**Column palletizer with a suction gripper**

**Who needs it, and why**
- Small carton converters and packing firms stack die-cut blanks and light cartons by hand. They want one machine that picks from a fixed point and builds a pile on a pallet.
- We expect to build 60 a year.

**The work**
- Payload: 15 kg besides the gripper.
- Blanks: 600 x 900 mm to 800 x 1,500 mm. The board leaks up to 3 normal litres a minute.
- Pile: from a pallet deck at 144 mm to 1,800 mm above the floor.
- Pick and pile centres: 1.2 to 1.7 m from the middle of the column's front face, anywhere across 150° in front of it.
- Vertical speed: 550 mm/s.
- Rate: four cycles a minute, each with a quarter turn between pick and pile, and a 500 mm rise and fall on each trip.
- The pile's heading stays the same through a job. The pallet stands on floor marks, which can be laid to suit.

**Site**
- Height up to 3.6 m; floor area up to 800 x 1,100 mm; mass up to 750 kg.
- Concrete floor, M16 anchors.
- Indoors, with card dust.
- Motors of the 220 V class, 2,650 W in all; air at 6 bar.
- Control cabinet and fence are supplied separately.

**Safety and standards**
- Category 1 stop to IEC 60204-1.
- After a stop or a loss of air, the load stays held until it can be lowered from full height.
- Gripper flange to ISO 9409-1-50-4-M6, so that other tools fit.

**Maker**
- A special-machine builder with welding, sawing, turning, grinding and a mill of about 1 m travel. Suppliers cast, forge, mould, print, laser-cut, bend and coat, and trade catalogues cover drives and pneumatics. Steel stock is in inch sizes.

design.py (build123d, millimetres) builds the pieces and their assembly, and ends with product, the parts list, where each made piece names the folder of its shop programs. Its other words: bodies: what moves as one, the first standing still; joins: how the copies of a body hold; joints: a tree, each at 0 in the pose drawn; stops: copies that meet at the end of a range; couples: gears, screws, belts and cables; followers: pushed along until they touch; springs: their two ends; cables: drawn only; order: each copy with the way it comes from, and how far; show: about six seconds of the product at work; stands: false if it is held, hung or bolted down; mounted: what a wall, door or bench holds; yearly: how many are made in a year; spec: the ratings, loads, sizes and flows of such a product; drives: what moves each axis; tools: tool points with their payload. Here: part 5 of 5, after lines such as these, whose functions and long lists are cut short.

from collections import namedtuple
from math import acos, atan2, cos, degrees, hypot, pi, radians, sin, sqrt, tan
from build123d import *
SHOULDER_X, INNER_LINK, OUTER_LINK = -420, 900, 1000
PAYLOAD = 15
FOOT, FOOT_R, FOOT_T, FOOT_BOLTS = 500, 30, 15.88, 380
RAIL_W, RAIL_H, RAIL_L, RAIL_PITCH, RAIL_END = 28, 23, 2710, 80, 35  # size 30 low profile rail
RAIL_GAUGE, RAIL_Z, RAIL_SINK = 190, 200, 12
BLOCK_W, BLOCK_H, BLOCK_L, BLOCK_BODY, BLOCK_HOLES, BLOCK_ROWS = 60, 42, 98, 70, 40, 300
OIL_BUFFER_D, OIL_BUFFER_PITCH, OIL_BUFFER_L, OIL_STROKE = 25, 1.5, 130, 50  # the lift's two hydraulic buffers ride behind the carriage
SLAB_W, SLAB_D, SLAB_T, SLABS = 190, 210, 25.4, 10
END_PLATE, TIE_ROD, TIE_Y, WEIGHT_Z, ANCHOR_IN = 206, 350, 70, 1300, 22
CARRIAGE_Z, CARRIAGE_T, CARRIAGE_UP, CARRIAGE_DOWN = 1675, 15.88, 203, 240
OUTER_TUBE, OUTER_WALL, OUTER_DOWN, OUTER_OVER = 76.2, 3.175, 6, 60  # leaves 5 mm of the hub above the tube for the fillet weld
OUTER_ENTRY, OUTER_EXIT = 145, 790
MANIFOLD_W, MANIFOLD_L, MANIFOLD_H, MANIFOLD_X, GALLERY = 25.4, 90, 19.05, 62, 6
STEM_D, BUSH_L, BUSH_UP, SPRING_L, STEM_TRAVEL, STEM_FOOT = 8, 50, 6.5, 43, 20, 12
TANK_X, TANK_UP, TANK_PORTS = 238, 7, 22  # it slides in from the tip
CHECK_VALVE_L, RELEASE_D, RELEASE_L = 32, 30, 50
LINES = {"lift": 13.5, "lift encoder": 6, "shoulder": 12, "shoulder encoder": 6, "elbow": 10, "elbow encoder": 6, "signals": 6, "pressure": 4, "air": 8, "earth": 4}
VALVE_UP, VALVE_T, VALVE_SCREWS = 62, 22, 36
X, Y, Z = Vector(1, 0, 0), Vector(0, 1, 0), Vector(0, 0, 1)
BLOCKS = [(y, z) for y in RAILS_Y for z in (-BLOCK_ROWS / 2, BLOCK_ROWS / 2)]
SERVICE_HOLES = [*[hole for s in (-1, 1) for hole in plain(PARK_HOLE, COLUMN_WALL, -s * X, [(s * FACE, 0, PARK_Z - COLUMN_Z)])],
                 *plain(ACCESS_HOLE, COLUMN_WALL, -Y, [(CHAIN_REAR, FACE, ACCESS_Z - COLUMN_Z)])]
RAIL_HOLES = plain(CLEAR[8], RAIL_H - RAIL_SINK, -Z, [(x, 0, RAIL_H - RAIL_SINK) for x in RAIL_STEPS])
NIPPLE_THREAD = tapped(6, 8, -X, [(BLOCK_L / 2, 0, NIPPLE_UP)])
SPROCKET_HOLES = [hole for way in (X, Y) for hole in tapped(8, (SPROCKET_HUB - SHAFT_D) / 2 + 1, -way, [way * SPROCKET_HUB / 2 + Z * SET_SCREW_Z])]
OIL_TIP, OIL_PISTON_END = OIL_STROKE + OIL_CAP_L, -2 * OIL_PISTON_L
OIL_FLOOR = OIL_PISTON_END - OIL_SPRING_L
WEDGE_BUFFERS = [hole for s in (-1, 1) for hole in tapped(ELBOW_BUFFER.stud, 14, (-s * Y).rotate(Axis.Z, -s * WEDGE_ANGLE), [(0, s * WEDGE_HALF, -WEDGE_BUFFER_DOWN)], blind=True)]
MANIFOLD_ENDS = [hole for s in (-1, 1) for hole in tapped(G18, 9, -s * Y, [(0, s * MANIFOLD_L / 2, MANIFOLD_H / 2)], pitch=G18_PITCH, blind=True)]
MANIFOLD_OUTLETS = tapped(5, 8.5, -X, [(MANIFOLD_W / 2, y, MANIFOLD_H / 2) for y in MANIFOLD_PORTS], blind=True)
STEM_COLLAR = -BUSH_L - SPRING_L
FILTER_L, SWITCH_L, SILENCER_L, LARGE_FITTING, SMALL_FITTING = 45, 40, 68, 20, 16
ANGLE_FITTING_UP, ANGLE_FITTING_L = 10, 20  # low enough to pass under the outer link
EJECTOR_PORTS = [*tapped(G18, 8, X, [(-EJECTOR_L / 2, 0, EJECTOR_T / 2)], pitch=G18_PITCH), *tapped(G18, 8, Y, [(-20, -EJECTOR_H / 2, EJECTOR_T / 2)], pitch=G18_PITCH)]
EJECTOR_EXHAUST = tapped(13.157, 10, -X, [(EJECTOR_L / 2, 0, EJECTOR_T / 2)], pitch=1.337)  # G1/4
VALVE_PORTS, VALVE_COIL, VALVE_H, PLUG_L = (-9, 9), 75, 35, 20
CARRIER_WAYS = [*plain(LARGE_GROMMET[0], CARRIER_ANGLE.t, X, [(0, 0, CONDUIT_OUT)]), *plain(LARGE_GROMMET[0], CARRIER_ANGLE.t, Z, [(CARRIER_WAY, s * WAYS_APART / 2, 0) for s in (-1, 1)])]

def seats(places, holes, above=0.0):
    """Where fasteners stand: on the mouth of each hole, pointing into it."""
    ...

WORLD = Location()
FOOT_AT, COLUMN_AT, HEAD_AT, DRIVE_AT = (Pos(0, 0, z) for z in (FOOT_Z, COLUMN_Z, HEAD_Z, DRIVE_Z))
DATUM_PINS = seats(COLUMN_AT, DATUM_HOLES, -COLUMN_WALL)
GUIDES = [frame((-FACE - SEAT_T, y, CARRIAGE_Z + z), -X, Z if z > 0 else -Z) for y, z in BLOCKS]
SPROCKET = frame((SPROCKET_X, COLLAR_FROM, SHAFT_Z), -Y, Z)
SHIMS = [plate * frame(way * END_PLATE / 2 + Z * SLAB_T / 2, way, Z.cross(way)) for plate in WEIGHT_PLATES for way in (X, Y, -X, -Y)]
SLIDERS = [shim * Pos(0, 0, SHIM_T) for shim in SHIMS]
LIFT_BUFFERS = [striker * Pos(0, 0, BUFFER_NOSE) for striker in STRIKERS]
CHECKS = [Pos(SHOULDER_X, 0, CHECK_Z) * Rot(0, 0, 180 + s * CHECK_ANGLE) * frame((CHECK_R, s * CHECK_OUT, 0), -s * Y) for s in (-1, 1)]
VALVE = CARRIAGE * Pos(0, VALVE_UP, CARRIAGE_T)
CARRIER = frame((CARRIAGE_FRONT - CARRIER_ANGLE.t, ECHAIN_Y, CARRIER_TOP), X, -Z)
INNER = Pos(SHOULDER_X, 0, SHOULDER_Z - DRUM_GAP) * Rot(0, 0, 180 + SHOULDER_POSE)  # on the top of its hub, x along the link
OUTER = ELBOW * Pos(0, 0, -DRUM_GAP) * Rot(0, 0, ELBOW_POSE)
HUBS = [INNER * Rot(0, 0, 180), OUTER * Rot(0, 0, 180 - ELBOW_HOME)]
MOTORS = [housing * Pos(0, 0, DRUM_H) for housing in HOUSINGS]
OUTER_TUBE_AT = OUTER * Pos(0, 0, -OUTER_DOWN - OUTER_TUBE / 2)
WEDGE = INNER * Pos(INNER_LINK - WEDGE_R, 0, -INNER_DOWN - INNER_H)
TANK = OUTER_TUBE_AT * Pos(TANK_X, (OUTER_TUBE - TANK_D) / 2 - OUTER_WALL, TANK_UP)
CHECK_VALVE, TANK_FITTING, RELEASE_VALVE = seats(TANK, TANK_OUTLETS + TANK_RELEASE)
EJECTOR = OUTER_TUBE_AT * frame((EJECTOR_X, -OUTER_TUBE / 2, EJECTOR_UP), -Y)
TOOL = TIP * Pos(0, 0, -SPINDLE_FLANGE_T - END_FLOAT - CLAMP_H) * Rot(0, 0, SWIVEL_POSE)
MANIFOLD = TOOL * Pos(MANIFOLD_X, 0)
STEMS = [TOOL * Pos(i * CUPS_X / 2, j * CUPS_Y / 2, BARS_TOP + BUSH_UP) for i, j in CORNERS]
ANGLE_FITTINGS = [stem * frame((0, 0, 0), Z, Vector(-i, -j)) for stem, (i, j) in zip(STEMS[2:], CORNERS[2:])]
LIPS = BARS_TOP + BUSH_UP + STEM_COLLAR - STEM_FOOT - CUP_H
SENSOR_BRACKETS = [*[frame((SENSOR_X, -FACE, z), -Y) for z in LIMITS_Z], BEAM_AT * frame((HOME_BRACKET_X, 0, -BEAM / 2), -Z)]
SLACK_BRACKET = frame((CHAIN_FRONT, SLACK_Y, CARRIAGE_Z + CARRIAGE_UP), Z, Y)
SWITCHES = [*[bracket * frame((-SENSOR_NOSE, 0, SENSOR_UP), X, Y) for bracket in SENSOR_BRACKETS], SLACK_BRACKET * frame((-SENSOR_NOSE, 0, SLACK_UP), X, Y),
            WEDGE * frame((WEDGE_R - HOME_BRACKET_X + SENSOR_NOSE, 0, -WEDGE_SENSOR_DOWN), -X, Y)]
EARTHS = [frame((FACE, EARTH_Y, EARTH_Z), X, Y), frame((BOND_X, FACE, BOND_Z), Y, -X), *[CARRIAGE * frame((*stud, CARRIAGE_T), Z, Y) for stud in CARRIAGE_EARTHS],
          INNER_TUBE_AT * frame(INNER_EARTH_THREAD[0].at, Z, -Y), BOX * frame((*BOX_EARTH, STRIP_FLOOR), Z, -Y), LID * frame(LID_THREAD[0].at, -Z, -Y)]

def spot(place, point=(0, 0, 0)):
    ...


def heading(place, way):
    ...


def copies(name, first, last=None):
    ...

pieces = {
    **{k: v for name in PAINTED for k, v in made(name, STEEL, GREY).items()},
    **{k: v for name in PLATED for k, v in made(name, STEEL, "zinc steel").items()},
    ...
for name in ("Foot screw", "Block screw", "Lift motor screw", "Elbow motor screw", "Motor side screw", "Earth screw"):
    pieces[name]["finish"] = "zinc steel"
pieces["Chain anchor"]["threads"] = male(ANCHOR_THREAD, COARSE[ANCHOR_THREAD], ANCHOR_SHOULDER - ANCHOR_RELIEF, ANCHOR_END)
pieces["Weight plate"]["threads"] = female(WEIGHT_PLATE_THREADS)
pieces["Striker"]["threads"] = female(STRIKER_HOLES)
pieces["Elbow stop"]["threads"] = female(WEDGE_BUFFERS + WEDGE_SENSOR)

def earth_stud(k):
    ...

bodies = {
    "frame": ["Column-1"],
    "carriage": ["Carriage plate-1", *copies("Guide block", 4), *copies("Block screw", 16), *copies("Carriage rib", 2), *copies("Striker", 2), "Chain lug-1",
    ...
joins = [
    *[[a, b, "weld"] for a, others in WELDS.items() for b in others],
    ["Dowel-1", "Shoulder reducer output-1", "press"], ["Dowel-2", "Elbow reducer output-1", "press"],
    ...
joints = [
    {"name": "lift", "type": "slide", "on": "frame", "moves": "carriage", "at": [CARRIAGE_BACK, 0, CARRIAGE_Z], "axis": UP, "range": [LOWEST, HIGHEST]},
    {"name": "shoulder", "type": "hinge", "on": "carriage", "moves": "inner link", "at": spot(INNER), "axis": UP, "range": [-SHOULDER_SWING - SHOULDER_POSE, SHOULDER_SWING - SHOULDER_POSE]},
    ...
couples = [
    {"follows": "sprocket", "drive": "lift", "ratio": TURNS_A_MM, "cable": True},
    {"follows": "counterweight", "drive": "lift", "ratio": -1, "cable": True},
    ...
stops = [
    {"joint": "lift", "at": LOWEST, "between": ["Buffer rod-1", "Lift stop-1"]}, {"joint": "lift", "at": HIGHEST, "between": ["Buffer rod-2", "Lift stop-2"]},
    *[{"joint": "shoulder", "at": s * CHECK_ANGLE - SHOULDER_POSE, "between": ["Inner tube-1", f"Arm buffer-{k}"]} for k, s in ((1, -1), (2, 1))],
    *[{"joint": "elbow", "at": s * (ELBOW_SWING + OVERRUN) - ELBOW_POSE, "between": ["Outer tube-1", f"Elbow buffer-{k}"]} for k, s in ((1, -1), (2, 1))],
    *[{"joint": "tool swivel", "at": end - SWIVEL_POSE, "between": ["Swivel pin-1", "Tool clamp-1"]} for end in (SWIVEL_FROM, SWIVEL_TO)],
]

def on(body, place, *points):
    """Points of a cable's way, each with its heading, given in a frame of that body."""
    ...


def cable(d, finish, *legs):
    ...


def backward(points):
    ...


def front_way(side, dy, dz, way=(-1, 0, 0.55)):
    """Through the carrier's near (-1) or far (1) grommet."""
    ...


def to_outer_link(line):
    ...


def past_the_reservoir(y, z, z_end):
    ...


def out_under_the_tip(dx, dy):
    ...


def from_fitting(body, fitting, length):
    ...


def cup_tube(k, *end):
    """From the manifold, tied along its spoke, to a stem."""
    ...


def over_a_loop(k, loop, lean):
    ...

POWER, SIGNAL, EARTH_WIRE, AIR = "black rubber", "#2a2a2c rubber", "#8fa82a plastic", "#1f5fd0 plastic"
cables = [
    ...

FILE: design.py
    cable(LINES["air"], AIR, on("carriage", VALVE, ((VALVE_PORTS[1], -12, VALVE_T / 2), -Y), ((VALVE_PORTS[1], -27, VALVE_T / 2), -Y), ((VALVE_PORTS[1], -57, 42), Z)),
          on("carriage", WORLD, ((-267, 43, 1686), (0.2, 1, 0.25)), ((-252, 136, 1748), (0.15, 1, 0.9))), front_way(-1, 3.5, 5, (1, 0, -0.3)),
          to_outer_link("air"), past_the_reservoir(-27, -8, 18), out_under_the_tip(-1.5, -5),
          on("outer link", OUTER_TUBE_AT, ((OUTER_EXIT + 20, -26, -66), (1, -1, 0)), ((OUTER_EXIT + 70, -54, -22), (0.9, -0.1, 1))),
          backward(from_fitting("outer link", seats(EJECTOR, EJECTOR_PORTS)[0], LARGE_FITTING))),
    # the two vacuum tubes lie under the outer link
    cable(LINES["air"], AIR, from_fitting("outer link", CHECK_VALVE, CHECK_VALVE_L), out_under_the_tip(6, -0.5),
          on("outer link", OUTER_TUBE_AT, ((OUTER_EXIT + 35, -4, -66), (1, -0.15, 0)), ((OUTER_EXIT + 110, -30, -45), (1, -0.35, 0)), ((OUTER_EXIT + 165, -48, -55), (1, -0.15, 0))),
          backward(from_fitting("outer link", seats(EJECTOR, EJECTOR_PORTS)[1], LARGE_FITTING))),
    # this one's loop is the slack that winds round the clamp over the swivel's half turn
    cable(LINES["air"], AIR, from_fitting("outer link", TANK_FITTING, LARGE_FITTING), out_under_the_tip(-0.5, 6),
          on("outer link", OUTER_TUBE_AT, ((OUTER_EXIT + 28, 9, -65), X), ((OUTER_EXIT + 105, -40, -59), (0.4, -1, 0.1))),
          on("tool", MANIFOLD, ((-50, -250, 15), X), ((0, -200, 10), Y), ((0, -MANIFOLD_L / 2 - FILTER_L - 8, MANIFOLD_H / 2), Y), ((0, 14 - MANIFOLD_L / 2 - FILTER_L, MANIFOLD_H / 2), Y))),
    *[cup_tube(k, over_a_loop(k, *loop)) for k, loop in enumerate(((180, 70), (150, 32)))],
    *[cup_tube(k, on("tool", fitting, ((ANGLE_FITTING_L + 8, 0, ANGLE_FITTING_UP), -X), ((4, 0, ANGLE_FITTING_UP), -X))) for k, fitting in enumerate(ANGLE_FITTINGS, 2)],
]


# ---------------------------------------------------------------- order of assembly
def put(names, way=None, travel=50, place=WORLD):
    return {"put": names if isinstance(names, list) else [names], **({"from": heading(place, way), "travel": travel} if way is not None else {})}


def each(name, places, first=1, travel=40):
    """One step for each copy, along its own axis."""
    return [put(f"{name}-{k}", Z, travel, place) for k, place in enumerate(places, first)]


def group(name, *steps):
    return {"group": name, "steps": list(steps)}


def stretched_on(names):
    return {"put": names if isinstance(names, list) else [names], "in_place": "opened"}


def joint_drive(k, joint):
    return [
        group(f"{joint} reducer", put([f"{joint} reducer case-1", f"{joint} reducer output-1"]), stretched_on(f"Pilot O-ring-{2 * k - 1}"), put(f"Dowel-{k}", -Z, 20),
              put(f"Output O-ring-{k}", -Z, 10)),
        put(f"@{joint} reducer", -Z, 60), put(copies("Case screw", 16 * k - 15, 16 * k), -Z, 40),
        group(f"{joint} adapter", put(f"{joint} adapter-1"), stretched_on(f"Pilot O-ring-{2 * k}"), put(f"{joint} motor O-ring-1", Z, 10), put(f"Grease plug-{k}", Z, 12)),
        put(f"@{joint} adapter", Z, 30), put(copies("Adapter screw", 6 * k - 5, 6 * k), Z, 30),
        group(f"{joint} motor", put([f"{joint} motor-1", f"{joint} rotor-1"]), put(f"{joint} input gear-1", -Z, 40), put(f"Gear set screw-{k}", -Y, 15, MOTORS[k - 1])),
        put(f"@{joint} motor", Z, 110), put(copies(f"{joint} motor screw", 4), Z, 30),
    ]


def link_on(k, name):
    return [put(f"@{name}", -Z, 70), put(copies("Output screw", 9 * k - 8, 9 * k), -Z, 110), put(f"Grease plug-{k + 2}", -Z, 90),
            put(f"Hub cover-{k}", -Z, 20), put(copies("Cover screw", 4 * k - 3, 4 * k), -Z, 15)]


def switch_on_bracket(k, bracket, place):
    switch = SWITCHES[k - 1]
    return [group(f"switch {k}", put(f"Proximity switch-{k}"), put(f"Switch nut-{2 * k}", Z, 35, switch), put(bracket, -Z, 30, switch), put(f"Switch nut-{2 * k - 1}", -Z, 30, switch)),
            put(f"@switch {k}", Z, 160, place), put(copies("Bracket screw", 2 * k - 1, 2 * k), Z, 10, place)]


def earthing(*studs):
    return [put(name, Z, 15, EARTHS[k - 1]) for k in studs for name in earth_stud(k)]


RAIL_SCREWS = len(RAIL_HOLES)
order = [
    group("base", put("Side tube-1"), put(copies("Cross tube", 4), X), put("Side tube-2", X), put(copies("Anchor tab", 4), -Z), put("Base pad-1", Z), put("Deck-1", Z)),
    put("@base"),
    group("counterweight", put("Weight plate-1"), *[put(f"Weight slab-{k}", Z) for k in range(1, SLABS + 1)], put("Weight plate-2", Z), put(copies("Tie rod", 2), Z, TIE_ROD),
          put(copies("Tie nut", 2), -Z, 25), put(copies("Tie nut", 3, 4), Z, 25), *each("Pad shim", SHIMS), *each("Weight pad", SLIDERS),
          *[put(copies("Pad screw", 2 * k - 1, 2 * k), Z, 30, pad) for k, pad in enumerate(SLIDERS, 1)],
          group("rear anchor", put("Chain anchor-2"), put("Anchor lock nut-2", -Z, 35)), put("@rear anchor", Z, 30), {"put": ["Chain end-2"], "in_place": "threaded"}),
    group("carriage", put("Carriage plate-1"), put(copies("Striker", 2), X), put(copies("Carriage rib", 2), X), put("Shoulder beam-1", -X), put("Joint housing-1", -X), put("Stop yoke-1", -X),
          *each("Shoulder stop", CHECKS),
          *[put([f"Lift buffer-{k}", f"Buffer rod-{k}", f"Buffer spring-{k}"], Z, OIL_BUFFER_L, buffer) for k, buffer in enumerate(LIFT_BUFFERS, 1)], *each("Buffer nut", LIFT_BUFFERS, travel=110)),
    group("sprocket shaft", put("Sprocket shaft-1"), put("Sprocket key-1", Z, 15), put("Sprocket-1", -Y, 140), *each("Sprocket set screw", seats(SPROCKET, SPROCKET_HOLES), travel=20),
          put(["Pillow block-1", "Pillow block ring-1"], -Y), put(["Pillow block-2", "Pillow block ring-2"], Y, 300), put(copies("Ring set screw", 2), Z, 12),
          put("Shaft sleeve-1", Y, 250), put("Gearbox key-1", Z, 15)),
    group("torque arm", put("Torque plate-1"), put(["Torque bush-1", "Torque bush core-1"], -Y, 25)),
    group("gearbox", put(["Gearbox case-1", "Gearbox wheel-1", "Gearbox worm-1"]), put("@torque arm", -Y, 20), put(copies("Gearbox bolt", 4), -Y, 35)),
    group("lift drive", put("Drive plate-1"), put(["Torque lug-1", "Chain keeper-1"], Z), put("@sprocket shaft", Z, 200), put(copies("Pillow washer", 4), Z, 10), put(copies("Pillow bolt", 4), Z, 40),
          put("@gearbox", Y, 160), put("End washer-1", Y, 10), put("End screw-1", Y, 30), put("Torque washer-1", Y, 10), put("Torque bolt-1", Y, 50),
          put(["Lift motor-1", "Lift rotor-1"], -X, 70), put(copies("Lift motor screw", 4), -X, 30)),
    group("front anchor", put("Chain anchor-1"), put("Anchor nut-1", -Z, 80), put("Chain lug-1", -Z, 70), put("Anchor nut-2", -Z, 35), put("Anchor lock nut-1", -Z, 20)),
    # The mast is built lying on trestles, rails up, and is raised only when weight and carriage hang on the chain over the braked sprocket.
    # The far rail's screws are drawn tight as the carriage is run along it.
    group("mast", put("Column-1"), put("Foot flange-1", -Z), put("Head plate-1", Z), put(copies("Lift stop", 2), -X), put(copies("Rail seat", 4) + copies("Middle rail seat", 2), -X),
          put(copies("Rail dowel", len(DATUM_PINS)), -X, 25), put(copies("Rail", 2), -X), put(copies("Rail screw", 2 * RAIL_SCREWS), -X),
          *[{"put": [f"Guide block-{k}", f"Guide block-{k + 2}"], "path": [[0, 0, RAIL_Z + RAIL_L + BLOCK_L / 2 + 1 - CARRIAGE_Z - BLOCKS[k - 1][1]], [-80, 0, 0]]} for k in (1, 2)],
          *each("Grease nipple", seats(GUIDES, NIPPLE_THREAD), travel=10), put("@carriage", -X, 80), put(copies("Block screw", 16), -X, 30), *each("Arm buffer", CHECKS, travel=20),
          put("@counterweight", -Z, 1850), put("@lift drive", Z, 80), put(copies("Drive washer", 4), Z, 10), put(copies("Drive screw", 4), Z, 40),
          put("@front anchor", -X, 40), put(copies("Lug bolt", 2), -X, 35), {"put": ["Chain end-1"], "in_place": "threaded"},
          *each("Parking plug", seats(COLUMN_AT, SERVICE_HOLES[:2]), travel=15), put("Hub cover-3", Y, 15), put(copies("Cover screw", 9, 12), Y, 15)),
    put("@mast", Z), *[{"put": copies("Foot screw", first, first + 5), "path": [[0, 0, 50], [out, 0, 0]]} for first, out in ((1, -FOOT), (7, FOOT))],
    *joint_drive(1, "Shoulder"), put("Motor side screw-1", Y, 12, MOTORS[0]),
    group("inner link", put("Inner tube-1"), put("Elbow stop-1", -Z), put("Joint hub-1", -X, 50, INNER), put("Joint housing-2", X, 50, INNER), put("Home dog-1", X, 10, HUBS[0]),
          *each("Elbow buffer", seats(WEDGE, WEDGE_BUFFERS), travel=13), put("Proximity switch-5", -Z, 25, SWITCHES[4]), put("Switch nut-9", -Z, 45, SWITCHES[4]),
          put(["Shoulder boot-1", "Elbow grommet-1", "Cable clamp-1"], Z, 15), put("Large grommet-4", -Z, 15)),
    *link_on(1, "inner link"), *joint_drive(2, "Elbow"),
    group("outer link", put("Outer tube-1"), put("Tool pad-1", -Z), put("Link bulkhead-1", -X, 60, OUTER), put("Joint hub-2", -X, 50, OUTER), put("Home dog-2", X, 10, HUBS[1]),
          put("Elbow boot-1", Z, 15), put("Small grommet-1", -Z, 15),
          # The reservoir goes in with its tubes and its valve's lead plugged on; they are fished out through the holes near the tip.
          group("reservoir", put("Vacuum reservoir-1"), put(["Check valve-1", "Large fitting-3"], X, 12, TANK), put("Release valve-1", -X, 12, TANK)),
          put("@reservoir", X, OUTER_LINK - TANK_X + OUTER_OVER + RELEASE_L + 10, OUTER), put(copies("Reservoir screw", 2), Y, 15, OUTER),
          group("spindle", put("Tool spindle-1"), put("Swivel pin-1", Z, 15)), put("@spindle", -Z, 20), put(copies("Spindle screw", 4), -Z, 25)),
    *link_on(2, "outer link"),
    group("ejector", put("Ejector-1"), *each("Large fitting", seats(EJECTOR, EJECTOR_PORTS), travel=12), *each("Silencer", seats(EJECTOR, EJECTOR_EXHAUST), travel=12)),
    put("@ejector", Z, 20, EJECTOR), put(copies("Ejector screw", 2), Z, 35, EJECTOR),
    group("manifold", put("Vacuum manifold-1"), put(copies("Small fitting", 4), X, 10, TOOL), put("Vacuum filter-1", -Y, 10, TOOL), put("Vacuum switch-1", Y, 10, TOOL)),
    *[group(f"stem {k}", put([f"Stem bush-{k}", f"Stem rod-{k}", f"Stem spring-{k}"]), put(f"Stem nut-{k}", Z, 35), put(f"Suction cup-{k}", -Z, 10)) for k in range(1, 5)],
    group("suction frame", put("Centre plate-1"), put("Tool clamp-1", Z), put(copies("Frame screw", 13, 15), -Z, 25), put("Pinch screw-1", -Y, 50, TOOL), put(copies("Spoke", 4), -Z),
          put(copies("Cross bar", 2), Z), put(copies("Frame screw", 12), Z, 25), put(copies("Long bar", 2), -Z), *[put(f"@stem {k}", -Z, 40) for k in range(1, 5)],
          put(copies("Stem nut", 5, 8), Z, 25), put([*copies("Small fitting", 5, 6), *copies("Angle fitting", 2)], Z, 10), put("@manifold", Z), put(copies("Manifold screw", 2), Z, 30),
          {"put": copies("Cable tie", 8), "in_place": "tied"}),
    put("@suction frame", -Z, 40), put("End washer-2", -Z, 10), put("End screw-2", -Z, 30),
    *[step for k, place in enumerate(SENSOR_BRACKETS, 1) for step in switch_on_bracket(k, f"Sensor bracket-{k}", place)], *switch_on_bracket(4, "Slack bracket-1", SLACK_BRACKET),
    put(copies("Limit flag", 2), -Y, 20), put(copies("Flag screw", 4), -Y, 15), put(copies("Cable clip", 5), -Y, 15), put(copies("Clip screw", 5), -Y, 15),
    put("Air valve-1", -X, 20), put(copies("Valve screw", 2), -X, 35), put("Valve plug-1", Y, 10), put("Sensor splitter-1", Y, 15), put(copies("Splitter screw", 2), Y, 30),
    group("cable carrier", put("Cable carrier-1"), *each("Large grommet", seats(CARRIER, CARRIER_WAYS), travel=15), put("End link-2", X, 20), put(copies("Moving link screw", 2), -X, 15),
          put("Strain relief-2", X, 20), put(copies("Relief screw", 3, 4), X, 50), put(copies("Relief nut", 3, 4), -X, 15)),
    put("@cable carrier", Y, 160), put(copies("Carrier screw", 2), -X, 20),
    group("tray", put("Chain tray-1"), put("Chain hanger-1", Y, 20), put(copies("Hanger screw", 2), Y, 20), put(copies("Hanger nut", 2), -Y, 15), put("End link-1", -X, 20), put(copies("Fixed link screw", 2), X, 15),
          put("Strain relief-1", -X, 20), put(copies("Relief screw", 2), -X, 50), put(copies("Relief nut", 2), X, 20)),
    put("@tray", Y, 60), put(copies("Tray screw", 4), Y, 15), put("Cable chain bend-1", Y, 100),
    group("terminal box", put("Terminal box-1"), put([*copies("Motor cable gland", 3), "Twin gland-1"], Z, 15), put(copies("Cable gland", 3), Z, 15), put(copies("Cable gland", 4, 6), -Z, 15),
          put("Base socket-1", -Z, 20), put(copies("Socket screw", 4), -Z, 15),
          put("Terminal strip-1", X, 60), put(copies("Strip screw", 2), X, 50)),
    put("@terminal box", X, 20), put(copies("Box screw", 4), X, 60), *earthing(*range(1, 7)),
    group("box lid", put("Box lid-1"), *earthing(7)), put("@box lid", X, 25), put(copies("Lid screw", 4), X, 20),
    group("regulator", put("Air regulator-1"), put("Pressure switch-1", -Z, 12)), put("@regulator", X, 20), put(copies("Regulator screw", 2), X, 15),
    put(copies("Cable cleat", 6), X, 20), put(copies("Cleat screw", 12), X, 30),
    put("Carton blank-1", -Z, 50),
]

product = {
    "name": "Single-column palletizer with a suction frame",
    "yearly": 60,
    "pieces": pieces, "bodies": bodies, "joins": joins, "joints": joints, "couples": couples, "stops": stops,
    "springs": [
        *[{"copy": f"Stem spring-{k}", "from": ["tool", spot(stem, (0, 0, -BUSH_L))], "to": [f"cup {k}", spot(stem, (0, 0, STEM_COLLAR))]} for k, stem in enumerate(STEMS, 1)],
        *[{"copy": f"Buffer spring-{k}", "from": ["carriage", spot(buffer, (0, 0, OIL_FLOOR))], "to": [f"buffer {k}", spot(buffer, (0, 0, OIL_PISTON_END))]} for k, buffer in enumerate(LIFT_BUFFERS, 1)],
    ],
    "followers": [{"joint": f"buffer {k}", "between": [f"Buffer rod-{k}", f"Lift stop-{k}"], "toward": -1} for k in (1, 2)],
    "drives": [
        {"joint": "lift", "by": ["Lift motor-1", "Lift rotor-1"], "rated": 1600, "peak": 4000, "speed": 550, "brake": True},
        {"joint": "shoulder", "by": ["Shoulder motor-1", "Shoulder rotor-1"], "rated": 230, "peak": 650, "speed": 90, "brake": True},
        {"joint": "elbow", "by": ["Elbow motor-1", "Elbow rotor-1"], "rated": 130, "peak": 400, "speed": 120, "brake": True},
    ],
    # The cups hold 924 N. With over 5 kg on them, shoulder and elbow run at half speed at most, the tool at 1.6 m/s, and every ramp, the safety stop's too, takes 0.6 s:
    # the load then sees 4.5 m/s2 sideways and 0.9 upward, which ask 294 N at a friction of 0.5, a factor of 3; the brakes alone, in a power cut, ask 460 N, a factor of 2.
    "tools": [{"on": "Centre plate-1", "at": spot(TOOL, (0, 0, LIPS)), "payload_kg": PAYLOAD}],
    "cables": cables, "order": order,
    "show": [
        {"move": {"lift": 150, "shoulder": -40, "elbow": -20}, "seconds": 0.7},
        {"move": {"lift": -300, "shoulder": -110, "elbow": -30}, "seconds": 1.1},
        {"move": {"lift": -1042}, "seconds": 1.6},
        {"move": {"lift": -200, "shoulder": -25, "elbow": -70}, "seconds": 1.8},
        {"move": {"lift": 0, "shoulder": 0, "elbow": 0}, "seconds": 0.9},
    ],
    "stands": False, "mounted": copies("Anchor tab", 4),
    "spec": {
        "grams": 650000,
        "volts": 220, "watts": 2650,
        "flows": [
            {"of": "air", "bar": 6, "in": spot(seats(EJECTOR, EJECTOR_PORTS)[0], (0, 0, 2)), "out": spot(seats(EJECTOR, EJECTOR_EXHAUST)[0], (0, 0, 8)), "bore": 2},
            # vacuum, 0.6 bar under the room's pressure
            {"of": "air", "bar": 0.6, "in": spot(seats(MANIFOLD, MANIFOLD_OUTLETS)[0], (0, 0, 2)), "out": spot(seats(MANIFOLD, MANIFOLD_ENDS)[0], (0, 0, 8)), "bore": 2},
            {"of": "air", "bar": 0.6, "in": spot(TANK_FITTING, (0, 0, 2)), "out": spot(CHECK_VALVE, (0, 0, 2)), "bore": 4},
        ],
    },
}
